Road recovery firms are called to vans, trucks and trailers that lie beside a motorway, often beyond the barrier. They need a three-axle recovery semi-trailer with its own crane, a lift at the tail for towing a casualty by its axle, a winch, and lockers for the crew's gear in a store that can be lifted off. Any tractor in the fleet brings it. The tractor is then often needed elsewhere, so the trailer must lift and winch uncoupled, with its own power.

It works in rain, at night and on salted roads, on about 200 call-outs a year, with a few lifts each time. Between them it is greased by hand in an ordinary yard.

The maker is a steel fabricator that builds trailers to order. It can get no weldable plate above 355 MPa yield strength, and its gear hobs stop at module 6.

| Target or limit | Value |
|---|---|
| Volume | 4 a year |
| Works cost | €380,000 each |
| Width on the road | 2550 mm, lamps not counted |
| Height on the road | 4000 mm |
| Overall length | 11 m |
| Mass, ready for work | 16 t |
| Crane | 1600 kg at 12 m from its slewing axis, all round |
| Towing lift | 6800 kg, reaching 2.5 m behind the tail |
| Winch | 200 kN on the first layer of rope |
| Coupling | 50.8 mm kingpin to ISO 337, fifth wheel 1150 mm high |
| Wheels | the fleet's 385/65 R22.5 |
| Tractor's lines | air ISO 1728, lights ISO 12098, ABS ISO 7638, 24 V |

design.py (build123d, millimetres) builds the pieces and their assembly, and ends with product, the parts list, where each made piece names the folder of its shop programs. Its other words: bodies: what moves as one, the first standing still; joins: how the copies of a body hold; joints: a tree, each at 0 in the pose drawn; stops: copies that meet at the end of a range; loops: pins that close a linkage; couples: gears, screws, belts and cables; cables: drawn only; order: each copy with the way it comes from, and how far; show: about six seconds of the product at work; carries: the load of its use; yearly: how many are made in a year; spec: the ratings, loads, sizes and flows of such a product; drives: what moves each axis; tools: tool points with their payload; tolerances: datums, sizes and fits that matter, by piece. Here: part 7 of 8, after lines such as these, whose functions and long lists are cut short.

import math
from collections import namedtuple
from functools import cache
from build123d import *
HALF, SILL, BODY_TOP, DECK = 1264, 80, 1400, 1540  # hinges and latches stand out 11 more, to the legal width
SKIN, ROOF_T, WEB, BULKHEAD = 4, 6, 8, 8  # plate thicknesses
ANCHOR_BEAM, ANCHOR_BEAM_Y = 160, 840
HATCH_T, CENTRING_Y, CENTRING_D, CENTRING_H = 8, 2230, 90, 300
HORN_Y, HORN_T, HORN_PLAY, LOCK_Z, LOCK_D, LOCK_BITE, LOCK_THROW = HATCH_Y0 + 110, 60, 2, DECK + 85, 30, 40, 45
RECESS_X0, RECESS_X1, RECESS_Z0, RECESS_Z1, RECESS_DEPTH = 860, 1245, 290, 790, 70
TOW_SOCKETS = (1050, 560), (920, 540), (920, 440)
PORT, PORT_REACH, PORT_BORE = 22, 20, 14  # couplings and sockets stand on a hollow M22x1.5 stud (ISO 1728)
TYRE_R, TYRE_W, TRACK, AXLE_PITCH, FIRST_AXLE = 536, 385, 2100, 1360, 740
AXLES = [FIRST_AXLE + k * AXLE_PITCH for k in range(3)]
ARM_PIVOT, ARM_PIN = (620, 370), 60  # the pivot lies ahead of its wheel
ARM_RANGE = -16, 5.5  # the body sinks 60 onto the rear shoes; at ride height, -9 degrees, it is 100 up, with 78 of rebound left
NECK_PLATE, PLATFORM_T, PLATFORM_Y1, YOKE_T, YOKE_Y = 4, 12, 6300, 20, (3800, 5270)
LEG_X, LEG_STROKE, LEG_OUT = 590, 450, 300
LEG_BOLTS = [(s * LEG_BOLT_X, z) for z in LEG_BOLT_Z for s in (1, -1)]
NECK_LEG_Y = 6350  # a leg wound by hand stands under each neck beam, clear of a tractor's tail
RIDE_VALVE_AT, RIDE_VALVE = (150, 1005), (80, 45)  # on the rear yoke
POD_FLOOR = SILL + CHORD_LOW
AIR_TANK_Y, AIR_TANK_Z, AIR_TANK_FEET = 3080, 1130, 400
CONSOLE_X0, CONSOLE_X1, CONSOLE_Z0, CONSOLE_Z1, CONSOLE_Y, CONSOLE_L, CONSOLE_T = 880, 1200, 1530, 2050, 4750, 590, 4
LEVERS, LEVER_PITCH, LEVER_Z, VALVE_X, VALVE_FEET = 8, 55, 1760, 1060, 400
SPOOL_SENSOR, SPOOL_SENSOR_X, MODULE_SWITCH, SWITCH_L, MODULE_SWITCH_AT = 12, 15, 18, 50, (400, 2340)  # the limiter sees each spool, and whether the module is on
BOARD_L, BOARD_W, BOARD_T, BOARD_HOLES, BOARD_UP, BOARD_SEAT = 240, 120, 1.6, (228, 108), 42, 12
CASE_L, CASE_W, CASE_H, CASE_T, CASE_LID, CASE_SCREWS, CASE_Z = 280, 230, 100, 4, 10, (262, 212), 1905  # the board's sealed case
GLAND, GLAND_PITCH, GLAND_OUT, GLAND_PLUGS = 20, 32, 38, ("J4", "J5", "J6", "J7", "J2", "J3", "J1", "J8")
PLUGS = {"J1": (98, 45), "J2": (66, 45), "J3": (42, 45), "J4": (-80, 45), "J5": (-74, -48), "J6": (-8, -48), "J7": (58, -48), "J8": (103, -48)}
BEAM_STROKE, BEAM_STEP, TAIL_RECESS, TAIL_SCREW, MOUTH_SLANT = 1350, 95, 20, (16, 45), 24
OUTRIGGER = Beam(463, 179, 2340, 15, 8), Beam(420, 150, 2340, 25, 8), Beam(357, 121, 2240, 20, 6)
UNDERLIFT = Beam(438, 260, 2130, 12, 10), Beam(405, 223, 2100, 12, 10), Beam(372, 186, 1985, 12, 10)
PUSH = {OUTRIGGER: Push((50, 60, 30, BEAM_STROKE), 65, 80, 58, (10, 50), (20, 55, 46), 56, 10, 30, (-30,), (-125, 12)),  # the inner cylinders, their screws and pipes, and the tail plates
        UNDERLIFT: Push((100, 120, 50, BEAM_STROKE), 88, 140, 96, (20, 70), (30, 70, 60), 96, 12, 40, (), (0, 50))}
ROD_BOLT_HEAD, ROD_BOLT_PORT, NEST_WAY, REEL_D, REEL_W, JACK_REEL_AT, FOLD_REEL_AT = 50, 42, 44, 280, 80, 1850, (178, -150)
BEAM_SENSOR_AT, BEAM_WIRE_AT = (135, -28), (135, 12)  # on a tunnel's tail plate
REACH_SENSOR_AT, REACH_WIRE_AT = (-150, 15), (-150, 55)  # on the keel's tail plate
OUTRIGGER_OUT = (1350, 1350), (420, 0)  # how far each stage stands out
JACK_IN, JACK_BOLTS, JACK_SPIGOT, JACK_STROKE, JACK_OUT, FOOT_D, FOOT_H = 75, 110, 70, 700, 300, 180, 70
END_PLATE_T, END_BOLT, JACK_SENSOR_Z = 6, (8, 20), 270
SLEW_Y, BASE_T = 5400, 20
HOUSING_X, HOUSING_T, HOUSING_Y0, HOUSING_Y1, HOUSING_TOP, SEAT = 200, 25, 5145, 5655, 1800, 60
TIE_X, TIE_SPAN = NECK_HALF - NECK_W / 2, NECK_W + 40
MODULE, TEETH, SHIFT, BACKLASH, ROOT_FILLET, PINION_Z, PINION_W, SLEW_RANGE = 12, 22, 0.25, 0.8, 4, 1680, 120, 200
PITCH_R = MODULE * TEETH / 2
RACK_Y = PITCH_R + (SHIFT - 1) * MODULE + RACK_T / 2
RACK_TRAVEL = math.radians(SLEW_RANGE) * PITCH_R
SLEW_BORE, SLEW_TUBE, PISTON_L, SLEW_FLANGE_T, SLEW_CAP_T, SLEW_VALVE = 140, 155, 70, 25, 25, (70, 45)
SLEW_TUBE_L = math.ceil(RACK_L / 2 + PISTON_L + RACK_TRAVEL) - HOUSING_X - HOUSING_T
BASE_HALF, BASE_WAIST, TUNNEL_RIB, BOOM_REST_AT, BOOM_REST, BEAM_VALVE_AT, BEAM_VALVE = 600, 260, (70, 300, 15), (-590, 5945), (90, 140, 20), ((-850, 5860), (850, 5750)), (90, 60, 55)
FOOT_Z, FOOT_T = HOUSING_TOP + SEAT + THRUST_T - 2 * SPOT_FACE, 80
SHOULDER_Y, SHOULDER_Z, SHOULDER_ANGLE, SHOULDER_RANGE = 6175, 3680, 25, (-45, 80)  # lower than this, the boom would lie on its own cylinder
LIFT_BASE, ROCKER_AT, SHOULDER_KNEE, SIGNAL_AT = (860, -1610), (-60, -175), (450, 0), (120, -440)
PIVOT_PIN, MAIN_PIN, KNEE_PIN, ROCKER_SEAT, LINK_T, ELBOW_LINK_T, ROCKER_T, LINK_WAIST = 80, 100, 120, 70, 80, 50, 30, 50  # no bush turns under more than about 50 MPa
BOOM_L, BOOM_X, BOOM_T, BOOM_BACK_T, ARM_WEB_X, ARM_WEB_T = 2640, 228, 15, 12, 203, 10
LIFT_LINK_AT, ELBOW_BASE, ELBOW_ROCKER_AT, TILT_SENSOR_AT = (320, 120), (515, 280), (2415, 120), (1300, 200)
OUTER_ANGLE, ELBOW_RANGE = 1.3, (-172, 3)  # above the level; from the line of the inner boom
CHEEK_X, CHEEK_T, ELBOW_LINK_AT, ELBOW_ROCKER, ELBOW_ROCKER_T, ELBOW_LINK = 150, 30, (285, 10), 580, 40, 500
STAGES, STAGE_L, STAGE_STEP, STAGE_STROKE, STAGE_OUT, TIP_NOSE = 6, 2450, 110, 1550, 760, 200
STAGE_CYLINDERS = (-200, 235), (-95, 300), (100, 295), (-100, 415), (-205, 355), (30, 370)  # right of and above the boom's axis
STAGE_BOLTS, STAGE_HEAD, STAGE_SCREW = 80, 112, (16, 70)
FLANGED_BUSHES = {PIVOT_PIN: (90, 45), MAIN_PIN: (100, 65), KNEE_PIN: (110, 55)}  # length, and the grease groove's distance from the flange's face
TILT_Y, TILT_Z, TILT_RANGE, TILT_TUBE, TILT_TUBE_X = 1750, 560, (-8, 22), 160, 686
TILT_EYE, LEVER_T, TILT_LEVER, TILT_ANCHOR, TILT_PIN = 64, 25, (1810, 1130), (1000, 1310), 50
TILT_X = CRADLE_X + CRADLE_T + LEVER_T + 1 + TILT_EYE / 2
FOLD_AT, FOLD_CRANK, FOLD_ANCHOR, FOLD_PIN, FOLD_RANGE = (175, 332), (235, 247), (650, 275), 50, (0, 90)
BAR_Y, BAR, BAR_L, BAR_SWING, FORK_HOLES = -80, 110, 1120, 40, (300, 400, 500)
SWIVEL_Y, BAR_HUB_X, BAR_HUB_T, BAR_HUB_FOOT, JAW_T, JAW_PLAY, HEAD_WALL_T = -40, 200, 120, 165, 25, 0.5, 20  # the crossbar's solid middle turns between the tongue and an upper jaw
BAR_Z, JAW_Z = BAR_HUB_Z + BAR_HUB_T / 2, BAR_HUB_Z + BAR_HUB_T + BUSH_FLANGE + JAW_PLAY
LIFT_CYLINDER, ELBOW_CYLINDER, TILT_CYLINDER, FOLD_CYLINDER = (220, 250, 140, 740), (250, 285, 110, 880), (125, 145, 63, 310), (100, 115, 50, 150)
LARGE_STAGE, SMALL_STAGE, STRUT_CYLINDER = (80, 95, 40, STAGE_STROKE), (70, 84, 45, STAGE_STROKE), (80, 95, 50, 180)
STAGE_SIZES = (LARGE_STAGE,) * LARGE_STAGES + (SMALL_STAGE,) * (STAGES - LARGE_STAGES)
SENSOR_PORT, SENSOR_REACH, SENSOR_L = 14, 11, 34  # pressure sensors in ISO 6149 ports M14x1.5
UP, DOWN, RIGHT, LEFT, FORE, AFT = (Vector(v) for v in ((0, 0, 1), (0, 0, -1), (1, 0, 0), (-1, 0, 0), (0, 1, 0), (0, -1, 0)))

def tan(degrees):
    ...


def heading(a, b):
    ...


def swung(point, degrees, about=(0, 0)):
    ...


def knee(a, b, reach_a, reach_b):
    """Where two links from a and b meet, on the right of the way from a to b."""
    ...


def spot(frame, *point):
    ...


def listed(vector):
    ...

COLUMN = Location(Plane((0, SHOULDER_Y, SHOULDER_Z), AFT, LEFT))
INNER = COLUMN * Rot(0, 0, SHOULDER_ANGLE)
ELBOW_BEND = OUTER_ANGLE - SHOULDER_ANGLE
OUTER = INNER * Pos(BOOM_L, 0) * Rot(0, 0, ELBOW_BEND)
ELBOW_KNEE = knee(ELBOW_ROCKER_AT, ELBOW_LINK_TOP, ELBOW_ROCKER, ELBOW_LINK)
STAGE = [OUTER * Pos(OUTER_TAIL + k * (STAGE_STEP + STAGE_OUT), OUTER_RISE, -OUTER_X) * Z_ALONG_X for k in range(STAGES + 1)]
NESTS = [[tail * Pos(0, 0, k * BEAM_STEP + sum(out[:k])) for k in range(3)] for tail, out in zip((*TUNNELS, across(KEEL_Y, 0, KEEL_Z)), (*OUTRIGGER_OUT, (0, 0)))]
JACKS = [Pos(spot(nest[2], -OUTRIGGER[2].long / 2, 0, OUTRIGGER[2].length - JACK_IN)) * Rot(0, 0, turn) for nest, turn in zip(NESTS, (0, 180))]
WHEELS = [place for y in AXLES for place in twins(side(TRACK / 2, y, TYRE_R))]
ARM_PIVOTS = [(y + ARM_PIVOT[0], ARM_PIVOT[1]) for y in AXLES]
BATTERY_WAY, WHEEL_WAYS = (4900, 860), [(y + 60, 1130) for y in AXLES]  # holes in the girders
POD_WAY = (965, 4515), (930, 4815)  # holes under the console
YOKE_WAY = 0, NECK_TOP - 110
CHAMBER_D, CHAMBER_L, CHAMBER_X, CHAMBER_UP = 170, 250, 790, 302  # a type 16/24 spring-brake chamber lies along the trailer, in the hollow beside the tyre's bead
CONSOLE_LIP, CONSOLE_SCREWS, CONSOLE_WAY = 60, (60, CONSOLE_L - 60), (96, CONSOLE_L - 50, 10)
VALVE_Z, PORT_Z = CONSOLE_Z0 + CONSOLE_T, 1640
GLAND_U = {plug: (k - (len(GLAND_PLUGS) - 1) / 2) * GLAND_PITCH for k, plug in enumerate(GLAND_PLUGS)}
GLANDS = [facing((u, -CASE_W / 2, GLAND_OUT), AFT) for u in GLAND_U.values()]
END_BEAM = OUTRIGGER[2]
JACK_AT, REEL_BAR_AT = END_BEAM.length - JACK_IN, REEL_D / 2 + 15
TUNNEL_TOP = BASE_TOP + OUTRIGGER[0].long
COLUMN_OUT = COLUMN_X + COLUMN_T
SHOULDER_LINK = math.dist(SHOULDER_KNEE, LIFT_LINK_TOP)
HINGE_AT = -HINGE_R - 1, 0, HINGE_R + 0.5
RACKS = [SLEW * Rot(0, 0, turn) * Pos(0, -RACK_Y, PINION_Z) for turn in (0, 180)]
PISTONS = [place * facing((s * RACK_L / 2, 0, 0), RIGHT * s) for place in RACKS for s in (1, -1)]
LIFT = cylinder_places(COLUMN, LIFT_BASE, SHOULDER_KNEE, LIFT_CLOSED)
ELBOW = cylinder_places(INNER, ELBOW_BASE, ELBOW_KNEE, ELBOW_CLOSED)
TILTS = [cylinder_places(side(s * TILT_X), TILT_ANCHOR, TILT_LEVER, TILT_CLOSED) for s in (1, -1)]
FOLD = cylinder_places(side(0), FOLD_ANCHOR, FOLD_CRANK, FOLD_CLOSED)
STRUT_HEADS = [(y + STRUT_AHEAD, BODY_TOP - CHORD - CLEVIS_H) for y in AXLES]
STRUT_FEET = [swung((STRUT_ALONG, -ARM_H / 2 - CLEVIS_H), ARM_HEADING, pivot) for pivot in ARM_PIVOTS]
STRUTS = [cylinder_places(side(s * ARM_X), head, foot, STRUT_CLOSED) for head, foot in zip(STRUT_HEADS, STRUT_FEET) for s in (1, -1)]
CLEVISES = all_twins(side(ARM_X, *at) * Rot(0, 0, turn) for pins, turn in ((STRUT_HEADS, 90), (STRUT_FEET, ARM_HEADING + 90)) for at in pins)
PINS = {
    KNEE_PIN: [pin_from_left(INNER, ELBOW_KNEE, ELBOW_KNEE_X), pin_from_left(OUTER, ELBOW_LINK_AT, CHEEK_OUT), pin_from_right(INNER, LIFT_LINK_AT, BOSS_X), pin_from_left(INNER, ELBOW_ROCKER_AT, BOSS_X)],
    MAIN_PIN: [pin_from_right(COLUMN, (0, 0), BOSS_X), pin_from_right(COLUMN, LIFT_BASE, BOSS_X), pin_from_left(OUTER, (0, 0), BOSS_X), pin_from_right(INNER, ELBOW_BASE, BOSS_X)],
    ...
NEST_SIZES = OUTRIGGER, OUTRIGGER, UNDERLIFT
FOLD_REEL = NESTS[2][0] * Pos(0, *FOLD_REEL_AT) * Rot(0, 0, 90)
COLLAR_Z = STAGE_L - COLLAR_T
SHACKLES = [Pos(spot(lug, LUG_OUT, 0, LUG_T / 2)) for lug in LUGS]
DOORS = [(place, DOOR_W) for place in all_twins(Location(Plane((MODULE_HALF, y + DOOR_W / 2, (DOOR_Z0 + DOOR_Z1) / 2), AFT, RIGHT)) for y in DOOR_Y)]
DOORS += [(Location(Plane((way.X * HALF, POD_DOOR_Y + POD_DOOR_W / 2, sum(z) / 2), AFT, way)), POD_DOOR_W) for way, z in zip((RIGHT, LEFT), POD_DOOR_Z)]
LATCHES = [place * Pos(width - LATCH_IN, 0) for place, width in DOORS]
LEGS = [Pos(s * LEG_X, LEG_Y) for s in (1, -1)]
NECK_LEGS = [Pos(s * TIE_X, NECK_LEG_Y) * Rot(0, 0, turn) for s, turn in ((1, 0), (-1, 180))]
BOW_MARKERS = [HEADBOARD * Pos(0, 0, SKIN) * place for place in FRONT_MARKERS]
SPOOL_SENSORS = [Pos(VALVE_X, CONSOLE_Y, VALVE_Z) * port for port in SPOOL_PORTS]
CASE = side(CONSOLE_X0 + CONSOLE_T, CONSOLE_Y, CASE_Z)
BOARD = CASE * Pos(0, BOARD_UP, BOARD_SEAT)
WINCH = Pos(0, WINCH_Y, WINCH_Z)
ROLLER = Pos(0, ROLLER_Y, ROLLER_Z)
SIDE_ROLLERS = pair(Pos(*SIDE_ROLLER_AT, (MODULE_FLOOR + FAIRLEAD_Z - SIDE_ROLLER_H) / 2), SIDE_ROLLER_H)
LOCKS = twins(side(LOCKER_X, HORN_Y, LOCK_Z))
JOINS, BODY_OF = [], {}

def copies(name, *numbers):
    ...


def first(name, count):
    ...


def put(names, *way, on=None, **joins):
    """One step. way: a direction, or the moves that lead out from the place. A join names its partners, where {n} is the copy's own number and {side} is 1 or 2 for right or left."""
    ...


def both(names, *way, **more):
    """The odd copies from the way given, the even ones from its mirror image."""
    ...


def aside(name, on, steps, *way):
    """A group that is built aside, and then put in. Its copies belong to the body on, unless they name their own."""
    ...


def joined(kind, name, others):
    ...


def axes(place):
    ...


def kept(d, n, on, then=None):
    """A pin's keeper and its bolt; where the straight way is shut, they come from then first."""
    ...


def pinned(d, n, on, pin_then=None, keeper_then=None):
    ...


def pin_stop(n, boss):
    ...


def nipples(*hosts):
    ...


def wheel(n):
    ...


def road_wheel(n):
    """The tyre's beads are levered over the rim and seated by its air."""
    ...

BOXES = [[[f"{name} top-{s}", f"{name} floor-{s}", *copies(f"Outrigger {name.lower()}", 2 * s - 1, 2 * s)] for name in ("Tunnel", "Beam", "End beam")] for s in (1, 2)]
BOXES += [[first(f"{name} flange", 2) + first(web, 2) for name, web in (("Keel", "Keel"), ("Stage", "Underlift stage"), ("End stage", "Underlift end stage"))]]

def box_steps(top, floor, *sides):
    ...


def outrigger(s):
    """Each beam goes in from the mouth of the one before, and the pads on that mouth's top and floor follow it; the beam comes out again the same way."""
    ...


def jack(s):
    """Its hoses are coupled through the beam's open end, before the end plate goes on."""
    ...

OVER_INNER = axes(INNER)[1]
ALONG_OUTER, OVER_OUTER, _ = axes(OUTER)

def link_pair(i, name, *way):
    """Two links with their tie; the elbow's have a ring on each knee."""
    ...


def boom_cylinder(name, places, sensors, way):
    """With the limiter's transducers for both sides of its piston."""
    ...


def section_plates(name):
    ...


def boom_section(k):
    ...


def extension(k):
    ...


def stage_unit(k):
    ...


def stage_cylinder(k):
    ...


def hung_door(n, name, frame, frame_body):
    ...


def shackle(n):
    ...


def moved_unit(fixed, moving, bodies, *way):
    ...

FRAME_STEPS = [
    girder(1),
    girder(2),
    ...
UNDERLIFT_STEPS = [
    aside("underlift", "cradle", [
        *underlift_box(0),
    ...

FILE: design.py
FITTING_STEPS = [
    put(first("Junction box", 2), DOWN * 500, FORE * 300, DOWN),
    put("Junction box-3", AFT),
    put(first("Module switch", 2), DOWN),
    put(first("Air tank", 2), DOWN),
    both(first("Air tank bolt", 4), RIGHT * 40, DOWN * 500, FORE * 100, RIGHT),
    *[step for n in range(1, 7) for step in wheel(n)],
    *UNDERLIFT_STEPS,
    *[step for n in range(1, 7) for step in road_wheel(n)],
    *[moved_unit(f"Landing leg-{s}", f"Landing foot-{s}", ("chassis", f"landing foot {s}"), DOWN) for s in (1, 2)],
    put(first("Leg bolt", 2 * len(LEG_BOLTS)), AFT * 60, DOWN),
    both(copies("Long plank", 3, 4), LEFT * 45, UP),
    put(copies("Long plank", 1, 2, 5, 6) + first("Rear plank", 5) + ["Pin plank-1"] + first("Front plank", 6), UP),
    put(first("Plank screw", 48), UP),
    put([*first("Tail lamp", 4), *first("Work lamp", 2), "Tow socket-1", *first("Line coupling", 2)], AFT),
    put(first("Marker board", 2) + first("Triangle reflector", 2), AFT, glue="Tail panel-{n}"),
    put("Number plate-1", AFT, glue="Left lamp recess-1"),
    both(first("Side marker", 4) + first("Stalk lamp", 2), RIGHT),
    both(copies("Side marker", 5, 6), axes(BOW_MARKERS[0])[2]),
    put(first("Head lamp", 2) + copies("Line coupling", 3, 4) + ["Light socket-1", "Stop button-2"], UP),
    put("ABS socket-1", DOWN),
    put("Valve bank-1", UP),
    put(first("Valve bolt", 2), DOWN * 40, RIGHT),
    aside("controller", "chassis", [put("Controller case-1"), put(first("Cable gland", len(GLANDS)), DOWN), put("Driver board-1", RIGHT), put(first("Board screw", 4), RIGHT),
                                    put("Controller lid-1", RIGHT), put(first("Lid screw", 4), RIGHT)], RIGHT * (CONSOLE_LIP + 2), UP),
    put(first("Case bolt", 4), LEFT),
    aside("tank", "chassis", [put("Tank floor-1"), put("Tank valve-1", DOWN, weld="Tank floor-1"), put("Tank wall-1", UP, weld="Tank floor-1"), put("Tank wall-2", UP, weld="Tank floor-1, Tank wall-1"),
                              put("Tank lid-1", UP, weld="Tank wall-1, Tank wall-2"), put(first("Tank filter", 2), UP)], UP),
    put(first("Tank bolt", 4), UP),
    put("Oil cooler-1", UP),
    put(first("Cooler bolt", 2), DOWN),
    put(first("Valve lever", LEVERS), RIGHT),
    put(first("Spool sensor", LEVERS), UP),
    put("Console cover-1", RIGHT),
    put(copies("Cover screw", 1, 3) + ["Display-1", "Stop button-1"], RIGHT),
    put(copies("Cover screw", 2, 4), UP),
]

CRANE_STEPS = [
    aside("crane base", "chassis", [
        put("Base plate-1"),
        put("Lower seat-1", UP, weld="Base plate-1"),
        put(["Housing end-1", "Housing front-1"], UP, weld="Base plate-1"),
        *[aside(f"tunnel {s}", "chassis", box_steps(*BOXES[s - 1][0]), UP) + joined("weld", f"Tunnel floor-{s}", "Base plate-1") for s in (2, 1)],
        joined("weld", "Tunnel top-1", "Tunnel top-2"),
        put(first("Housing wall", 2), UP, weld="Base plate-1, Lower seat-1, Housing end-1, Housing front-1, Outrigger tunnel-4, Tunnel top-1, Tunnel top-2"),
        put("Upper seat-1", UP, weld="Housing wall-1, Housing wall-2, Housing end-1, Housing front-1"),
        put("Tie bar-1", AFT, weld="Base plate-1, Housing end-1"),
        put("Tie bar-2", UP, weld="Base plate-1, Outrigger tunnel-2"),
        put(first("Tunnel rib", 2), UP, weld="Tie bar-2, Outrigger tunnel-2"),
        put("Boom rest-1", UP, weld="Tunnel top-1"),
        put(first("Beam valve", 2), UP, weld="Tunnel top-{n}"),
        put("Lower slew bush-1", UP, press="Lower seat-1"),
        *[put(f"Rack slipper-{n}", way * (HOUSING_Y1 - HOUSING_T - SLEW_Y - 30), UP, press=seat) for n, way, seat in ((1, FORE, "Housing end-1"), (2, AFT, "Housing front-1"))],
        put("Upper slew bush-1", UP, press="Upper seat-1"),
        *[put(f"Bush dowel-{n}", way, press="Upper seat-1") for n, way in ((1, AFT), (2, FORE))],
        nipples("Housing wall-1", "Housing wall-2", "Upper seat-1"),
        *[both(names, RIGHT) for names in (first("Housing cover", 2), first("Housing cover bolt", 12), first("Oil plug", 2))],
        put("Oil plug-3", AFT),
        *outrigger(1),
        *outrigger(2),
    ], UP),
    put(first("Tie bolt", 8), UP),
    both(first("Tie clamp", 2), DOWN * 95, LEFT * 200, DOWN),
    put(copies("Tie clamp", 3, 4), DOWN),
    put(first("Tie nut", 8), DOWN),
    *jack(1),
    *jack(2),
    *[put(f"Slew rack-{n}", RIGHT, on=f"rack {n}") for n in (1, 2)],
    *[put(f"{name}-{n + 1}", axes(place)[2], on=f"rack {n // 2 + 1}", press=f"{seat}-{number}")
      for n, place in enumerate(PISTONS) for name, seat, number in (("Slew piston", "Slew rack", n // 2 + 1), ("Back-up ring", "Slew piston", n + 1), ("Piston seal", "Slew piston", n + 1))],
    *[aside(f"slew cylinders {s}", "chassis", [put(f"Slew flange-{s}"), put(copies("Slew tube", s, s + 2), out, weld=f"Slew flange-{s}"), put(copies("Slew cap", s, s + 2), out, weld="Slew tube-{n}"),
                                               put(copies("Slew valve", s, s + 2), out, weld="Slew cap-{n}")], out) for s, out in ((1, RIGHT), (2, LEFT))],
    both(first("Slew bolt", 12), RIGHT),
    both(first("Slew dowel", 4), RIGHT, press="Slew flange-{side}"),
    put("Thrust washer-1", UP),
    aside("column", "column", [
        put("Column foot-1"),
        put("Spindle-1", DOWN, weld="Column foot-1"),
        put(first("Column side", 2), UP, weld="Column foot-1"),
        put("Column web-1", UP * 10, AFT, weld="Column side-1, Column side-2"),
        put("Column back-1", FORE, weld="Column side-1, Column side-2"),
        put(["Shoulder tube-1", "Rocker tube-1"], RIGHT, weld="Column side-1, Column side-2"),
        both(first("Lift boss", 2), RIGHT, weld="Column side-{n}"),
        both(first("Column ring", 2), RIGHT, weld="Column side-{n}"),
        pin_stop(5, "Lift boss-1"),
        both(first("Main bush", 2), RIGHT, press="Shoulder tube-1"),
        both(copies("Pivot bush", 3, 4), RIGHT, press="Rocker tube-1"),
        nipples("Shoulder tube-1", "Rocker tube-1"),
        put("Code ring-1", DOWN, glue="Spindle-1"),
        put("Spindle seal-1", DOWN, press="Spindle-1"),
        put("Signal lamp-1", LEFT),
    ], UP),
    put("Spindle shim-1", DOWN, on="column"),
    put("Spindle keeper-1", DOWN, on="column"),
    put(first("Spindle bolt", 4), DOWN, on="column"),
    put("Slew sensor-1", AFT * 200, UP),
    boom_cylinder("Lift", LIFT, (1, 2), AFT),
    pinned(MAIN_PIN, 2, "column"),
    link_pair(0, "Shoulder link", UP),
    put(["Rocker pin-1", "Shoulder knee pin-1"], RIGHT, on="shoulder rocker"),
    both(first("Shoulder rocker", 2), RIGHT, on="shoulder rocker"),
    *[kept(ROCKER_SEAT, n, "shoulder rocker") for n in range(1, 5)],
    aside("inner boom", "inner boom", [
        put("Boom back-1"),
        both(first("Boom side", 2), RIGHT, weld="Boom back-1"),
        put(first("Boom flange", 2), -OVER_INNER, weld="Boom side-{n}"),
        both(first("Boom web", 2), LEFT * 60, -OVER_INNER, weld="Boom flange-{n}, Boom back-1"),
        both(first("Shoulder boss", 2), RIGHT, weld="Boom side-{n}"),
        both(first("Boom boss", 4) + first("Link boss", 4), RIGHT, weld="Boom side-{side}, Boom web-{side}"),
        *[pin_stop(n, boss) for n, boss in ((2, "Link boss-1"), (3, "Link boss-4"), (4, "Shoulder boss-1"), (6, "Boom boss-4"), (7, "Boom boss-1"))],
        put("Wire grommet-1", RIGHT * 50, -OVER_INNER, snap="Boom web-2"),
        put("Boom angle sensor-1", LEFT),
        boom_cylinder("Elbow", ELBOW, (3, 4), -OVER_INNER),
        pinned(MAIN_PIN, 4, "inner boom"),
    ], OVER_INNER),
    pinned(MAIN_PIN, 1, "inner boom"),
    pinned(KNEE_PIN, 3, "inner boom"),
    aside("elbow rocker", "elbow rocker", [put("Rocker hub-1"), both(first("Elbow rocker", 2), RIGHT, weld="Rocker hub-1"), both(first("Hub bush", 2), RIGHT, press="Rocker hub-1"), nipples("Rocker hub-1")], ALONG_OUTER),
    link_pair(1, "Elbow link", ALONG_OUTER),
    pinned(KNEE_PIN, 4, "inner boom"),
    pinned(KNEE_PIN, 1, "elbow rocker"),
    aside("outer boom", "outer boom", [
        *boom_section(0),
        put("Boom plug-1", -ALONG_OUTER, weld=section_plates("Outer boom")),
        put("Outer boom doubler-1", LEFT, weld="Outer boom web-2"),
        put("Knuckle floor-1", LEFT, weld="Outer boom doubler-1"),
        put("Knuckle wall-1", OVER_OUTER, weld="Knuckle floor-1, Outer boom doubler-1"),
        put("Knuckle brace-1", OVER_OUTER, weld="Knuckle floor-1"),
        put(first("Knuckle cheek", 2), OVER_OUTER, weld="Knuckle wall-1, Knuckle floor-1"),
        put("Knuckle top-1", OVER_OUTER, weld="Knuckle wall-1, Knuckle brace-1, Knuckle cheek-1, Knuckle cheek-2, Outer boom doubler-1"),
        put("Elbow tube-1", LEFT, weld="Knuckle cheek-1, Knuckle cheek-2"),
        put(first("Tray bracket", 3), RIGHT, weld="Outer boom web-1"),
        put("Hose tray-1", RIGHT, weld=", ".join(first("Tray bracket", 3))),
        put("Main bush-3", RIGHT * (FLANGED_BUSHES[MAIN_PIN][0] + 5), -OVER_OUTER, press="Elbow tube-1"),
        put("Main bush-4", LEFT, press="Elbow tube-1"),
        pin_stop(1, "Knuckle cheek-2"),
        nipples("Elbow tube-1"),
        put("Length reel-1", -ALONG_OUTER),
        *[step for k in range(1, STAGES + 1) for step in extension(k)],
        *[step for k in range(1, STAGES + 1) for step in stage_cylinder(k)],
    ], OVER_OUTER),
    pinned(MAIN_PIN, 3, "inner boom", keeper_then=[DOWN * 400, RIGHT]),
    pinned(KNEE_PIN, 2, "outer boom", keeper_then=[DOWN * 400, RIGHT]),
]

MODULE_STEPS = [
    aside("module", "module", [
        put(first("Long sill", 2)),
        put(first("End sill", 2) + first("Winch beam", 3) + ["Centring plate-1"], UP, weld="Long sill-1, Long sill-2"),
        put("Steady plate-1", UP, weld="Winch beam-1, Winch beam-2"),
        put("Hose coupler-1", UP, weld="End sill-2"),
        put(first("Fairlead post", 2), UP, weld="End sill-1"),
        put("Hawse bar-1", UP, weld="Fairlead post-1, Fairlead post-2"),
        put("Fairlead beam-1", UP, weld="Fairlead post-1, Fairlead post-2"),
        *[moved_unit(f"Side roller bracket-{s}", f"Side roller-{s}", ("module", f"side roller {s}"), UP) + joined("weld", f"Side roller bracket-{s}", f"Fairlead post-{s}") for s in (1, 2)],
        put(first("Locker floor", 2), UP, weld="Long sill-{n}"),
        put(first("Locker back", 2), UP, weld="End sill-1, End sill-2"),
        put(first("Locker divider", 8), UP, weld="Locker back-{side}, Locker floor-{side}"),
        put(first("Locker end", 4), UP, weld="Locker back-{side}"),
        both(first("Locker shell", 2), RIGHT, weld="Locker back-{n}, Locker floor-{n}, End sill-1, End sill-2"),
        *[joined("weld", f"Locker shell-{s}", f"Locker end-{s}, Locker end-{s + 2}") for s in (1, 2)],
        moved_unit("Winch frame-1", "Winch drum-1", ("module", "winch drum"), UP),
        moved_unit("Roller stand-1", "Rope roller-1", ("module", "rope roller"), UP),
        put(first("Winch bolt", 6), DOWN),
        put(first("Roof joist", 6), UP, weld="Locker back-1, Locker back-2"),
        *[put(copies("Roof beam", *numbers), UP, weld="Locker back-1, Locker back-2") for numbers in ((1, 2, 4, 6), (3, 5))],
        put(copies("Lifting lug", 1, 2), AFT, weld="Roof beam-1"),
        put(copies("Lifting lug", 3, 4), FORE, weld="Roof beam-6"),
        put(first("Tread plate", 3), UP),
        put(first("Tread washer", 12), UP),
        put(first("Tread bolt", 12), UP),
        both(first("Kick strip", 2), LEFT * 10, UP, glue="Locker back-{n}"),
        *[shackle(n) for n in range(1, 5)],
    ], UP * 400, AFT),
    *[moved_unit(f"Lock housing-{s}", f"Lock bolt-{s}", ("module", f"lock {s}"), out * 170, UP * 100, out) for s, out in ((1, RIGHT), (2, LEFT))],  # lined up with the horns' holes
    *[joined("weld", f"Lock housing-{s}", f"Long sill-{s}") for s in (1, 2)],
    *[step for n in range(1, 11) for step in hung_door(n, f"Locker door-{n}", f"Locker shell-{2 - n % 2}", "module")],
]

ORDER = [step for steps in FRAME_STEPS + FITTING_STEPS + CRANE_STEPS + MODULE_STEPS for step in steps]
BODIES = {body: [copy for copy, on in BODY_OF.items() if on == body] for body in dict.fromkeys(["chassis", *BODY_OF.values()])}

# ---------------------------------------------------------------- joints and drives


def joint(name, kind, on, moves, at, axis, limits=None, **more):
    return {"name": name, "type": kind, "on": on, "moves": moves, "at": listed(at), "axis": listed(axis)} | ({"range": list(limits)} if limits else {}) | more


def loop(one, other, at):
    return {"between": [one, other], "at": listed(at), "axis": [1, 0, 0]}


def swept(angles):
    """The range of a link's pivot from its angles as drawn and at each step of the axis that it follows."""
    turns = [(angle - angles[0] + 180) % 360 - 180 for angle in angles]
    return math.floor(min(turns) - 0.5), math.ceil(max(turns) + 0.5)


def steps_of(drawn, limits):
    return [drawn] + [limits[0] + (limits[1] - limits[0]) * k / 20 for k in range(21)]


def toggle_ranges(base, pivot, tops, rocker, length):
    """Of a toggle's rocker, of its link on the rocker, and of its cylinder."""
    knees = [knee(pivot, top, rocker, length) for top in tops]
    return swept([heading(pivot, k) for k in knees]), swept([heading(k, top) - heading(pivot, k) for k, top in zip(knees, tops)]), swept([heading(base, k) for k in knees])


def crank_range(base, pivot, crank, limits):
    """Of a cylinder that works a crank on the trailer's side view."""
    return swept([-heading(base, swung((crank[0] - pivot[0], crank[1] - pivot[1]), -angle, pivot)) for angle in steps_of(0, limits)])


def cylinder_joints(name, on, places, cylinder, swing):
    barrel, rod = places
    out = (rod.position - barrel.position).length
    return [joint(f"{name} swing", "hinge", on, name.replace("cylinder", "barrel"), barrel.position, LEFT, swing),
            joint(name, "slide", name.replace("cylinder", "barrel"), name.replace("cylinder", "rod"), barrel.position, axes(barrel)[2], (-out, cylinder[3] - out))]


def rack_travel(degrees):
    return math.radians(degrees) * PITCH_R


def push_force(cylinder, bar):
    return round(math.pi * cylinder[0] ** 2 / 40 * bar)


def pull_force(cylinder, bar):
    return push_force(cylinder, bar) - push_force(cylinder[2:], bar)


def drive(name, fixed, moving, rated, speed):
    """The relief valves open a sixth above the working pressure; holding valves are the brake."""
    return {"joint": name, "by": [fixed, moving], "rated": round(rated), "peak": round(rated * 7 / 6), "speed": speed, "brake": True}


HANDS = (1, "right", RIGHT), (2, "left", LEFT)
LIFT_SWINGS = toggle_ranges(LIFT_BASE, ROCKER_AT, [swung(LIFT_LINK_AT, a) for a in steps_of(SHOULDER_ANGLE, SHOULDER_RANGE)], math.dist(ROCKER_AT, SHOULDER_KNEE), SHOULDER_LINK)
ELBOW_SWINGS = toggle_ranges(ELBOW_BASE, ELBOW_ROCKER_AT, [swung(ELBOW_LINK_AT, a, (BOOM_L, 0)) for a in steps_of(ELBOW_BEND, ELBOW_RANGE)], ELBOW_ROCKER, ELBOW_LINK)

# The controller keeps the boom off tank, module and neck, and the underlift has room to tilt fully only with the body raised; the ranges are each axis's own
# For the road the crane folds over the neck, at slew 180, shoulder -30 and elbow -172 degrees.
JOINTS = [
    joint("slew", "hinge", "chassis", "column", (0, SLEW_Y, FOOT_Z), UP, (-SLEW_RANGE, SLEW_RANGE)),
    *[joint(f"rack {n + 1}", "slide", "chassis", f"rack {n + 1}", place.position, axes(place)[0], (-RACK_TRAVEL, RACK_TRAVEL)) for n, place in enumerate(RACKS)],
    joint("shoulder", "hinge", "column", "inner boom", INNER.position, LEFT, [a - SHOULDER_ANGLE for a in SHOULDER_RANGE]),
    joint("shoulder rocker", "hinge", "column", "shoulder rocker", spot(COLUMN, *ROCKER_AT), LEFT, LIFT_SWINGS[0]),
    joint("shoulder knee", "hinge", "shoulder rocker", "shoulder link", spot(COLUMN, *SHOULDER_KNEE), LEFT, LIFT_SWINGS[1]),
    *cylinder_joints("lift cylinder", "column", LIFT, LIFT_CYLINDER, LIFT_SWINGS[2]),
    joint("elbow", "hinge", "inner boom", "outer boom", OUTER.position, LEFT, [a - ELBOW_BEND for a in ELBOW_RANGE]),
    joint("elbow rocker", "hinge", "inner boom", "elbow rocker", spot(INNER, *ELBOW_ROCKER_AT), LEFT, ELBOW_SWINGS[0]),
    joint("elbow knee", "hinge", "elbow rocker", "elbow link", spot(INNER, *ELBOW_KNEE), LEFT, ELBOW_SWINGS[1]),
    *cylinder_joints("elbow cylinder", "inner boom", ELBOW, ELBOW_CYLINDER, ELBOW_SWINGS[2]),
    *[joint(f"extension {k}", "slide", f"extension {k - 1}" if k > 1 else "outer boom", f"extension {k}", STAGE[k].position, ALONG_OUTER, (-STAGE_OUT, STAGE_STROKE - STAGE_OUT)) for k in range(1, STAGES + 1)],
    *[joint(f"{hand} {beam}", "slide", on.format(hand), f"{hand} {beam}", NESTS[s - 1][k].position, out, (-OUTRIGGER_OUT[s - 1][k - 1], BEAM_STROKE - OUTRIGGER_OUT[s - 1][k - 1]))
      for s, hand, out in HANDS for k, beam, on in ((1, "beam", "chassis"), (2, "end beam", "{} beam"))],
    *[joint(f"{hand} jack", "slide", f"{hand} end beam", f"{hand} jack", JACKS[s - 1].position, DOWN, (-JACK_OUT, JACK_STROKE - JACK_OUT)) for s, hand, _ in HANDS],
    *[joint(f"{hand} landing leg", "slide", "chassis", f"landing foot {s}", LEGS[s - 1].position, DOWN, (-LEG_OUT, LEG_STROKE - LEG_OUT)) for s, hand, _ in HANDS],
    *[joint(f"{hand} neck leg", "slide", "chassis", f"neck foot {s}", NECK_LEGS[s - 1].position, DOWN, (-LEG_OUT, LEG_STROKE - LEG_OUT), holds_by=[f"Neck leg-{s}", f"Neck foot-{s}"]) for s, hand, _ in HANDS],
    joint("underlift tilt", "hinge", "chassis", "cradle", (0, TILT_Y, TILT_Z), LEFT, TILT_RANGE),
    *[j for s in (1, 2) for j in cylinder_joints(f"tilt cylinder {s}", "chassis", TILTS[s - 1], TILT_CYLINDER, crank_range(TILT_ANCHOR, (TILT_Y, TILT_Z), TILT_LEVER, TILT_RANGE))],
    joint("underlift stage", "slide", "cradle", "underlift stage", NESTS[2][1].position, AFT, (0, BEAM_STROKE)),
    joint("underlift end stage", "slide", "underlift stage", "underlift end stage", NESTS[2][2].position, AFT, (0, BEAM_STROKE)),
    joint("head fold", "hinge", "underlift end stage", "head", (0, *FOLD_AT), LEFT, FOLD_RANGE, after={"underlift end stage": 800}),
    *cylinder_joints("fold cylinder", "underlift end stage", FOLD, FOLD_CYLINDER, crank_range(FOLD_ANCHOR, FOLD_AT, FOLD_CRANK, FOLD_RANGE)),
    joint("crossbar swivel", "hinge", "head", "crossbar", (0, SWIVEL_Y, BAR_Z), UP, (-BAR_SWING, BAR_SWING), after={"underlift end stage": 800}),
    joint("module lift", "slide", "chassis", "module", (0, CENTRING_Y, DECK), UP, (0, 400), lifts_off=True, comes_out=True, after={"lock 1": LOCK_THROW, "lock 2": LOCK_THROW}),
    *[joint(f"lock {s}", "slide", "module", f"lock {s}", LOCKS[s - 1].position, out, (0, LOCK_THROW), holds_by=[f"Lock housing-{s}", f"Lock bolt-{s}"]) for s, _, out in HANDS],
    *[joint(f"shackle {n}", "hinge", "module", f"shackle {n}", place.position, RIGHT, slack=True) for n, place in enumerate(SHACKLES, 1)],
    joint("winch", "hinge", "module", "winch drum", WINCH.position, RIGHT),
    joint("rope roller", "hinge", "module", "rope roller", ROLLER.position, RIGHT),
    *[joint(f"side roller {s}", "hinge", "module", f"side roller {s}", place.position, UP) for s, place in enumerate(SIDE_ROLLERS, 1)],
    *[joint(f"suspension {n}", "hinge", "chassis", f"arm {n}", place.position, LEFT, ARM_RANGE) for n, (place, _) in enumerate(PINS[ARM_PIN], 1)],
    *[j for n, places in enumerate(STRUTS, 1) for j in cylinder_joints(f"strut cylinder {n}", "chassis", places, STRUT_CYLINDER, crank_range(STRUT_HEADS[0], ARM_PIVOTS[0], STRUT_FEET[0], ARM_RANGE))],
    *[joint(f"wheel {n}", "hinge", f"arm {n}", f"wheel {n}", place.position, LEFT) for n, place in enumerate(WHEELS, 1)],
    *[joint(f"door {n}", "hinge", "module" if n <= 10 else "chassis", f"door {n}", spot(place, *HINGE_AT), -axes(place)[1], (0, 110), after={f"latch {n}": 90}, holds_by=[f"Hinge frame leaf-{n}", f"Hinge door leaf-{n}"])
      for n, (place, _) in enumerate(DOORS, 1)],
    *[joint(f"latch {n}", "hinge", f"door {n}", f"latch {n}", place.position, axes(place)[2], (0, 90), holds_by=[f"Latch housing-{n}", f"Latch cam-{n}"]) for n, place in enumerate(LATCHES, 1)],
]

LOOPS = [
    loop("shoulder link", "inner boom", spot(INNER, *LIFT_LINK_AT)),
    loop("lift rod", "shoulder rocker", spot(COLUMN, *SHOULDER_KNEE)),
    loop("elbow link", "outer boom", spot(OUTER, *ELBOW_LINK_AT)),
    loop("elbow rod", "elbow rocker", spot(INNER, *ELBOW_KNEE)),
    *[loop(f"tilt rod {s}", "cradle", (out.X * TILT_X, *TILT_LEVER)) for s, _, out in HANDS],
    loop("fold rod", "head", (0, *FOLD_CRANK)),
    *[loop(f"strut rod {n}", f"arm {n}", place.position) for n, place in enumerate(CLEVISES[6:], 1)],
]

PUMP_FLOW, SLEW_BAR = 76, 150  # l/min of both halves of the pump; the oil's pressure behind the slew pistons
STAGE_SPEED = int(PUMP_FLOW * 1e6 / 60 / sum(math.pi * cylinder[0] ** 2 / 4 for cylinder in STAGE_SIZES))  # all stages share the pump and run together

# Pressures in bar, and the levers of the linkages in metres: the shoulder's as drawn, the elbow's with the booms in line. A slide is rated at the lesser of its push and its pull.
DRIVES = [
    drive("rack 1", "Slew tube-1", "Slew piston-1", 2 * push_force([SLEW_BORE], SLEW_BAR), round(rack_travel(9))),
    drive("shoulder", "Lift barrel-1", "Lift rod-1", push_force(LIFT_CYLINDER, 300) * 0.365, 4),
    drive("elbow", "Elbow barrel-1", "Elbow rod-1", push_force(ELBOW_CYLINDER, 300) * 0.2, 4),
    *[drive(f"extension {k}", *stage_unit(k), min(push_force(cylinder, 220), pull_force(cylinder, 300)), STAGE_SPEED) for k, cylinder in enumerate(STAGE_SIZES, 1)],
    *[drive(name, f"Outrigger barrel-{n}", f"Outrigger rod-{n}", pull_force(PUSH[OUTRIGGER].cylinder, 160), 150) for n, name in enumerate(("right beam", "right end beam", "left beam", "left end beam"), 1)],
    *[drive(name, f"Underlift barrel-{n}", f"Underlift rod-{n}", pull_force(PUSH[UNDERLIFT].cylinder, 300), 75) for n, name in enumerate(("underlift stage", "underlift end stage"), 1)],
    *[drive(f"{hand} jack", f"Jack barrel-{s}", f"Jack rod-{s}", push_force([120], 135), 50) for s, hand, _ in HANDS],
    *[drive(f"{hand} landing leg", f"Landing leg-{s}", f"Landing foot-{s}", push_force([108], 135), 50) for s, hand, _ in HANDS],
    drive("underlift tilt", "Tilt barrel-1", "Tilt rod-1", 2 * push_force(TILT_CYLINDER, 280) * 0.57, 3),
    drive("head fold", "Fold barrel-1", "Fold rod-1", push_force(FOLD_CYLINDER, 300) * 0.088, 6),
    drive("winch", "Winch frame-1", "Winch drum-1", 200000 * 0.13, 36),
    *[drive(f"suspension {n}", f"Strut barrel-{n}", f"Strut rod-{n}", push_force(STRUT_CYLINDER, 180) * 0.443, 1) for n in range(1, 7)],
]


def extensions(by):
    return {f"extension {k}": by for k in range(1, STAGES + 1)}


# ---------------------------------------------------------------- hoses and cables

LOOSE = None  # the body of a corner that hangs free, as a slack loop between two bodies


def run(body, *points, frame=Pos()):
    return [(body, spot(frame, *point)) for point in points]


def line(d, route, finish="black rubber"):
    """A hose or cable along the corners of a route, bent at four diameters where there is room."""
    legs = [b - a for (_, a), (_, b) in zip(route, route[1:])]
    through = [(route[0][0], route[0][1], legs[0])]
    room = [leg.length * (0.92 if leg is legs[0] or leg is legs[-1] else 0.48) for leg in legs]
    for k, ((body, corner), before, after) in enumerate(zip(route[1:], legs, legs[1:])):
        if body is LOOSE:
            bodies, reach = (route[k][0], route[k + 2][0]), (before.length - 4 * d - 2, after.length - 4 * d - 2)
        else:
            bodies, reach = (body, body), [min(4 * d * max(1, tan(before.get_angle(after) / 2)), *room[k:k + 2])] * 2
        through += [(bodies[0], corner - before.normalized() * reach[0], before), (bodies[1], corner + after.normalized() * reach[1], after)]
    through.append((route[-1][0], route[-1][1], legs[-1]))
    return [{"d": d, "finish": finish, "through": [[body, [round(v, 1) + 0.0 for v in point], listed(way.normalized())] for body, point, way in through]}]


def twin(route, d, apart=RIGHT, finish="black rubber"):
    """The two hoses of a double-acting service, side by side; apart is the way from one to the other at the start."""
    ways = [(b - a).normalized() for (_, a), (_, b) in zip(route, route[1:])]
    apart = (apart - ways[0] * apart.dot(ways[0])).normalized()
    offsets = [apart]
    for before, after in zip(ways, ways[1:]):
        middle = before + after
        offsets.append(apart - before * apart.dot(middle) / before.dot(middle))
        apart -= middle * 2 * apart.dot(middle) / middle.dot(middle)
    return [cable for s in (1, -1) for cable in line(d, [(body, point + offset * s * (d / 2 + 1)) for (body, point), offset in zip(route, [*offsets, apart])], finish)]


LARGE_HOSE, MEDIUM_HOSE, SMALL_HOSE = 22, 18, 12  # outside: DN 12 for 60 l/min, DN 10 for 38 and DN 6 for 12
DROP_X, LANE_Z, LANE_PITCH, WAY_Z = POD_WAY[0][0], 1460, 22, YOKE_WAY[1]
BUS_DROP, WIRE_X, WIRE_Z, POLE_Z = -34, CONSOLE_X0 + CONSOLE_T + GLAND_OUT, LANE_Z + 45, POD_FLOOR + WEB + 290


def lane(k):
    return 4544 + k * LANE_PITCH


def from_valves(k, x, *points):
    """Out of the valve bank, down through the console's floor and inboard to x."""
    return run("chassis", (DROP_X, lane(k), PORT_Z), (DROP_X, lane(k), LANE_Z), (x, lane(k), LANE_Z), *points)


def below(k, x, z, *points):
    """And on down through the platform to z."""
    return from_valves(k, x, (x, lane(k), z), *points)


SPINDLE_MOUTH = FOOT_Z + FOOT_T + 12


def up_spindle(k, x, ahead, z):
    """Forward under the platform at z, and up the spindle's bore, so far ahead of its axis."""
    return below(k, x, z, (x, SLEW_Y + ahead, z)) + run("column", (x, SLEW_Y + ahead, SPINDLE_MOUTH + 100))


def up_column(x):
    """Through the column's web, up inside it, between its two tubes and over the shoulder pin; x is to the left."""
    return run("column", (470, -1585, x), (-10, -420, x), (60, -118, x), (-135, -51, x), frame=COLUMN) + run("inner boom", (-70, 112, x), (60, 125, x), (380, 365, x), frame=INNER)


def past_barrel(x):
    """Beside the foot of the elbow's cylinder."""
    return run("inner boom", (520, 385, x), (800, 360, x), frame=INNER)


def under_elbow(s, x):
    """Down beside the elbow's cylinder at s, out under the right box arm, and in a slack loop on the inside of the bend to the outer boom, x to the right."""
    return (run("inner boom", (s - 180, 270, -173), (s, 230, -173), (s, -85, -173), (s + 280, -85, -x), frame=INNER)
            + run(LOOSE, (100, -300, -x), frame=OUTER) + run("outer boom", (100, 60, -x), frame=OUTER))


def signal_lead(s):
    """The bus on its way into the signal lamp (s = -1) or out of it."""
    return run("column", (90 - s * 30, s * 50 - 540, 75), (SIGNAL_AT[0], SIGNAL_AT[1] + s * 6, 130), (*SIGNAL_AT, COLUMN_OUT - 8), frame=COLUMN)


def gland_y(plug):
    return CONSOLE_Y + GLAND_U[plug]


def from_board(plug, z, *points):
    """From a plug of the board out through its gland, and down to z."""
    (u, v), gland = PLUGS[plug], GLAND_U[plug]
    inside = run("chassis", (u, v, BOARD_T + 8), (u, v - 30, 42), frame=BOARD) + run("chassis", (gland, 35 - CASE_W / 2, GLAND_OUT), frame=CASE)
    return inside + run("chassis", (WIRE_X, gland_y(plug), z), *points)


def across_tunnel(plug, step, *points):
    """Down through the engine's pod, and over to the battery's."""
    y, z = BATTERY_WAY[0] + step, BATTERY_WAY[1] + 15
    return from_board(plug, 1230, (780, y, 1050), (780, y, z), (-800, y, z), *points)


def rod_feed(i, body):
    """The top of the hollow bolt of a nest's first cylinder."""
    return run(body, (PUSH[NEST_SIZES[i]].offset, 0, TAIL_RECESS - ROD_BOLT_HEAD), frame=NESTS[i][0])


def nest_pipes(i, body):
    """Two pipes, which ride with the middle beam, lead from its cylinder's gland face to the hollow bolt of the next."""
    push, z = PUSH[NEST_SIZES[i]], TAIL_RECESS - ROD_BOLT_PORT
    return [pipe for s in (1, -1) for pipe in line(push.pipe, run(body, (push.offset, s * push.ports / 2, TAIL_RECESS + push.plate + 15), (push.offset, s * push.ports / 2, z),
                                                                  (*swung((push.rod_bolt[2] / 2, 0), s * 30, (-push.offset, 0)), z), frame=NESTS[i][1]), "steel")]


def to_tail(i, k, end):
    """From lane k to a point on the tail of an outrigger's tunnel. The right one's hoses pass under the tunnels, clear of the left jack."""
    inboard, step, x = 730 + LANE_PITCH * (21 - k), LANE_PITCH * 2 * (k % 2), math.copysign(HALF - 10, end.X)
    if i:
        corners = (inboard, 5480 + step, LANE_Z), (x, 5480 + step, LANE_Z)
    else:
        corners = (inboard, 5080, LANE_Z + step), (-900 - step, 5080, LANE_Z + step), (-900 - step, 5080, 1260), (-900 - step, 6100, 1260), (x, 6100, end.Z)
    return from_valves(k, inboard, *corners, (x, end.Y, end.Z))


def beam_feed(i, k):
    """Up behind the tunnels, in steel pipes along their top to the beam's flow regulator, and on round the tail to the cylinder."""
    (x, y), rod, inboard = BEAM_VALVE_AT[i], rod_feed(i, "chassis"), 730 + LANE_PITCH * (21 - k)
    s, z, riser, turn = math.copysign(1, x), TUNNEL_TOP + 35, HOUSING_Y1 - 10, (5080, 5480)[i]
    hose = from_valves(k, inboard, (inboard, turn, LANE_Z), (s * 370, turn, LANE_Z), (s * 370, riser, LANE_Z), (s * 370, riser, z), (s * 370, y, z), (s * 450, y, z))
    pipes = run("chassis", (s * 450, y, z), (x - s * BEAM_VALVE[0] / 2, y, z))
    tail = run("chassis", (x + s * BEAM_VALVE[0] / 2, y, z), (s * (HALF - 10), y, z), (s * (HALF - 10), rod[0][1].Y, rod[0][1].Z)) + rod
    return twin(hose[::-1], 14, FORE) + twin(pipes, 14, FORE, "steel") + twin(tail[::-1], 14, FORE)


def on_jack_reel(x):
    return JACK_REEL_AT - math.sqrt((REEL_D / 2) ** 2 - x**2)


def outrigger_hoses(i, hand, k):
    """The jack's twin hose is paid out by the reel in the end beam; from the reel's swivel two short ones lead round the spigot to banjos on its ports."""
    nest, end_beam, (x, y) = NESTS[i], f"{hand} end beam", PUSH[OUTRIGGER].way
    way, gap = spot(nest[0], x, y, 0), (REEL_W / 2 + END_BEAM.short / 2 - END_BEAM.web) / 2
    reeled = to_tail(i, k + 1, way) + run(end_beam, (x, y, on_jack_reel(x)), frame=nest[2])
    tails = [run(end_beam, (0, s * gap, JACK_REEL_AT), (0, s * gap, JACK_AT + 5), (0, s * 28, JACK_AT + 30), frame=nest[2]) for s in (1, -1)]
    return [*beam_feed(i, k), *nest_pipes(i, f"{hand} beam"), *twin(reeled[::-1], SMALL_HOSE, FORE), *[hose for tail in tails for hose in line(SMALL_HOSE, tail)]]


def outrigger_wires(i, hand, k):
    """The bus to the beam's sensor, and on over the reel to the jack's transducer; and the sensor's draw wire."""
    nest, end_beam, x, y = NESTS[i], f"{hand} end beam", PUSH[OUTRIGGER].way[0] - 14, PUSH[OUTRIGGER].way[1]
    sensor, high = spot(nest[0], *BEAM_SENSOR_AT, TAIL_RECESS - 50), JACK_SENSOR_Z - END_BEAM.long / 2
    feed = [(body, point + UP * 30) for body, point in to_tail(i, k, sensor + DOWN * 30)[2:]]
    return [*line(6, run("chassis", (BUS_X, gland_y("J4"), WIRE_Z), (BUS_X, lane(k) - 60, WIRE_Z)) + feed[1:] + [("chassis", sensor)]),
            *line(6, [("chassis", sensor), feed[-1]] + run("chassis", (x, y, -60), frame=nest[0]) + run(end_beam, (x, y, on_jack_reel(x)), frame=nest[2])),
            *line(6, run(end_beam, (40, 47, JACK_REEL_AT), (high, 47, JACK_AT + 52), (high, 11, JACK_AT + 52), frame=nest[2])),
            *line(2, run("chassis", (*BEAM_WIRE_AT, 0), frame=nest[0]) + run(end_beam, (*BEAM_WIRE_AT, TAIL_RECESS), frame=nest[2]), "steel")]


def slew_hoses(k):
    """Both lines pass all four valves; each feeds one end of one rack and the opposite end of the other."""
    x, y, half = HOUSING_X + HOUSING_T + SLEW_TUBE_L + SLEW_CAP_T + SLEW_VALVE[1] / 2, HOUSING_Y0 - 50, SLEW_VALVE[0] / 2
    feed = from_valves(k, 730, (730, y, LANE_Z), (730, y, PINION_Z))
    cross = run("chassis", (x, SLEW_Y - RACK_Y - half, PINION_Z), (x, y, PINION_Z), (-x, y, PINION_Z), (-x, SLEW_Y - RACK_Y - half, PINION_Z))
    jumpers = [run("chassis", (s * x, SLEW_Y - RACK_Y + half, PINION_Z), (s * x, SLEW_Y + RACK_Y - half, PINION_Z)) for s in (1, -1)]
    return twin(feed, MEDIUM_HOSE) + [hose for route in (cross, *jumpers) for hose in twin(route, MEDIUM_HOSE, UP)]


def stage_jumper(k):
    """The share of the oil that a cylinder's flow divider passes on comes through its hollow rod to its collar, and goes on to the next cylinder there."""
    (rod, barrel), r, head = STAGE_CYLINDERS[k - 1:k + 1], STAGE_SIZES[k - 1][2] / 2, STAGE_HEAD / 2
    top = max(rod[1], barrel[1]) + 130
    if k in (3, 5):
        points = (rod[0], rod[1] + r), (rod[0], top), (barrel[0], top), (barrel[0], barrel[1] + head)
    else:
        points = swung((r, 0), heading(rod, barrel), rod), swung((head, 0), heading(barrel, rod), barrel)
    return twin(run(f"extension {k}", *points, frame=STAGE[k] * Pos(0, 0, COLLAR_Z - 24)), MEDIUM_HOSE, ALONG_OUTER)


def to_cradle(k, x, *points):
    """Aft through the tunnel, and in a slack loop over the tilt axis onto the cradle."""
    return below(k, x, WAY_Z, (x, TILT_Y + 200, WAY_Z)) + run(LOOSE, (x, TILT_Y - 300, 940)) + run("cradle", (x, TILT_Y + 200, 720), *points)


def fold_hoses(k):
    """To the reel on the keel's tail, which pays them out through the three tail plates."""
    hub, up = FOLD_REEL.position, PUSH[UNDERLIFT].way[1]
    rim = FOLD_REEL_AT[1] + math.sqrt((REEL_D / 2) ** 2 - (FOLD_REEL_AT[0] - up) ** 2)
    reeled = run("cradle", (0, up, rim), frame=NESTS[2][0]) + run("underlift end stage", (0, up, 1420), (0, 70, 1530), (0, 70, 1640), (0, 55, 1700), frame=NESTS[2][2])
    return twin(to_cradle(k, 140, (140, hub.Y, hub.Z), (REEL_W / 2, hub.Y, hub.Z)), SMALL_HOSE) + twin(reeled, SMALL_HOSE)


TRUNK_Z = BODY_TOP - ANCHOR_BEAM - 22  # along the girders, under the anchor beam
Trunk = namedtuple("Trunk", "d finish x z seat")  # seat: its place in the girder's holes
SERVICE, PARK = Trunk(12, "blue plastic", 668, TRUNK_Z, (0, 0)), Trunk(10, "red plastic", 681, TRUNK_Z, (-14, -8))
ABS_LEAD, STRUT_LINE = Trunk(6, "black rubber", 657, TRUNK_Z, (-16, 8)), Trunk(SMALL_HOSE, "black rubber", 636, TRUNK_Z + 8, (16, 8))
STRUT_LEAD = Trunk(6, "black rubber", 646, TRUNK_Z - 14, (13, 22))


def along_girder(s, trunk, feed, ends):
    """A line along the inside of a girder, its feed, and a branch out through the girder at each wheel; ends gives the rest of a branch from the wheel's y and its body."""
    x, tees = s * trunk.x, [y + trunk.seat[0] for y, _ in WHEEL_WAYS]
    z = WHEEL_WAYS[0][1] + trunk.seat[1]
    branches = [run("chassis", (x, tee, trunk.z), (x, tee, z)) + ends(y, f"arm {2 * k + 1 + (s < 0)}", tee, z) for k, (y, tee) in enumerate(zip(AXLES, tees))]
    return [cable for route in (feed, run("chassis", (x, tees[0], trunk.z), (x, tees[-1], trunk.z)), *branches) for cable in line(trunk.d, route, trunk.finish)]


def brake_lines(s, trunk, x, valve, *last):
    """From a tank's valves to the three brakes of its side, each with a slack loop behind the arm; last is its end, from the wheel's axis."""
    def ends(y, arm, tee, z):
        return (run("chassis", (s * x, tee, z), (s * x, y - 420, z), (s * x, y - 420, 780)) + run(LOOSE, (s * x, y - 380, 380))
                + run(arm, (s * x, y - 230, TYRE_R + CHAMBER_UP), *[(s * px, y + py, pz) for px, py, pz in last]))

    y = AIR_TANK_Y + valve
    feed = run("chassis", (s * 535, y, AIR_TANK_Z + 123), (s * 535, y, 1330), (s * trunk.x, y, 1330), (s * trunk.x, y, trunk.z))
    return along_girder(s, trunk, feed, ends)


def to_struts(s, trunk, x, along, feed):
    """From a feed through the rear yoke to the port blocks of a side's three struts."""
    def ends(y, arm, tee, z):
        port = spot(STRUTS[int(arm[4:]) - 1][0], -s * 30, along, 115)
        return run("chassis", (s * x, tee, z)) + run(arm.replace("arm", "strut barrel"), (s * x, port.Y, port.Z), tuple(port))

    inboard, front = feed[-1][0], WHEEL_WAYS[-1][0] + trunk.seat[0]
    return along_girder(s, trunk, run("chassis", *feed, (inboard, 3660, trunk.z), (s * trunk.x, 3660, trunk.z), (s * trunk.x, front, trunk.z)), ends)


def strut_lines(s, k):
    """A side is a service of its own: a twin hose to the ride valve, and one line from there to its three struts, which so share their load. The right one's hoses pass the cooler under the left one's."""
    (x, z), (size, t), y = RIDE_VALVE_AT, RIDE_VALVE, YOKE_Y[0] + RIDE_VALVE[1] / 2
    port, out, low = x + 20 * s, x + 20 + 7 * s, LANE_Z - 32
    down = below(k, port, z) if s < 0 else run("chassis", (DROP_X, lane(k), PORT_Z), (DROP_X, lane(k), low), (800, lane(k), low), (720, lane(k - 1), low), (port, lane(k - 1), low), (port, lane(k - 1), z))
    return twin(down + run("chassis", (port, YOKE_Y[0] + t, z)), SMALL_HOSE) + to_struts(s, STRUT_LINE, 845, 100, [(out, y, z + size / 2), (out, y, WAY_Z), (out, 3750, WAY_Z)])


def from_bus(z, *points):
    """Aft from the bus, under the platform."""
    return [(BUS_DROP, gland_y("J4"), z), *points]


def module_wires():
    """To the two switches under the hatch."""
    x, y, low = *MODULE_SWITCH_AT, DECK - HATCH_T - SWITCH_L
    trunk = from_bus(WAY_Z + 45, (BUS_DROP, 3700, WAY_Z + 45), (BUS_DROP, 3600, 1365), (BUS_DROP, y, 1365))
    return [cable for s in (1, -1) for cable in line(6, run("chassis", *trunk, (s * x, y, 1365), (s * x, y, low)))]


def neck_leg_wires():
    """From the bus forward between the neck beams, to the load sensors of the two legs."""
    trunk = [(BUS_DROP, 5300, WAY_Z - 25), (BUS_DROP, 5300, 1095), (BUS_DROP, NECK_LEG_Y, 1095), (BUS_DROP, NECK_LEG_Y, 1010)]
    return [cable for s in (1, -1) for cable in line(6, run("chassis", *trunk, (s * (TIE_X - 70), NECK_LEG_Y, 1010)))]


def tow_lift_wires():
    """To the pressure sensors of the tilt cylinders, and in a slack loop to the length sensor on the keel; and that sensor's draw wire."""
    z, y, keel = WAY_Z + 15, TILT_PORT.Y + 35, NESTS[2][0]
    sensor = spot(keel, *REACH_SENSOR_AT, TAIL_RECESS - 50)
    tilts = [run("chassis", *from_bus(z, (BUS_DROP, 1650, z), (BUS_DROP, y, TILT_PORT.Z))) + run(f"tilt barrel {n}", (s * TILT_PORT.X, y, TILT_PORT.Z)) for n, s in ((1, 1), (2, -1))]
    reach = (run("chassis", *from_bus(z, (BUS_DROP, TILT_Y + 200, z))) + run(LOOSE, (BUS_DROP, TILT_Y - 300, 940))
             + run("cradle", (BUS_DROP, TILT_Y + 200, 720), (sensor.X, sensor.Y + 60, 500), (sensor.X, sensor.Y + 60, sensor.Z), tuple(sensor)))
    draw_wire = run("cradle", (*REACH_WIRE_AT, 0), frame=keel) + run("underlift end stage", (*REACH_WIRE_AT, TAIL_RECESS), frame=NESTS[2][2])
    return [cable for route in (*tilts, reach) for cable in line(6, route)] + line(2, draw_wire, "steel")


def spool_wires():
    """The bus goes from sensor to sensor along the valve bank."""
    tops = [spot(place, 0, 0, SENSOR_L) for place in SPOOL_SENSORS]
    feed = run("chassis", (WIRE_X, gland_y("J4"), 1740), (1004, gland_y("J4"), 1740), (1004, tops[0].Y - 3, tops[0].Z + 40), tuple(tops[0] + AFT * 3 + UP * 40), tuple(tops[0] + AFT * 3))
    jumpers = [run("chassis", *[tuple(p) for p in (a + FORE * 3, a + FORE * 3 + UP * 30, b + AFT * 3 + UP * 30, b + AFT * 3)]) for a, b in zip(tops, tops[1:])]
    return [cable for route in (feed, *jumpers) for cable in line(5, route)]


def tow_line(k):
    """Supply or control air, from the right tank on to a coupling for the towed vehicle."""
    (x, z), step, y = TOW_SOCKETS[1 + k], 14 * k, WHEEL_WAYS[0][0] + 14 - 14 * k
    return line(10, run("chassis", (535, AIR_TANK_Y - 150 - step, AIR_TANK_Z + 123), (535, AIR_TANK_Y - 150 - step, 1320), (620, AIR_TANK_Y - 250 - step, 1320), (682, AIR_TANK_Y - 400, TRUNK_Z - 14 - step),
                        (682, 1100, TRUNK_Z - 14 - step), (630, y + 110, 1180), (630, y, 1116), (820, y, 1116), (850, 660, 1250 + step), (1180 - step, 660, 1250 + step), (1180 - step, 150, 1250 + step),
                        (1180 - step, 150, z), (x, 150, z), (x, RECESS_DEPTH + PORT_REACH, z)), "blue plastic")
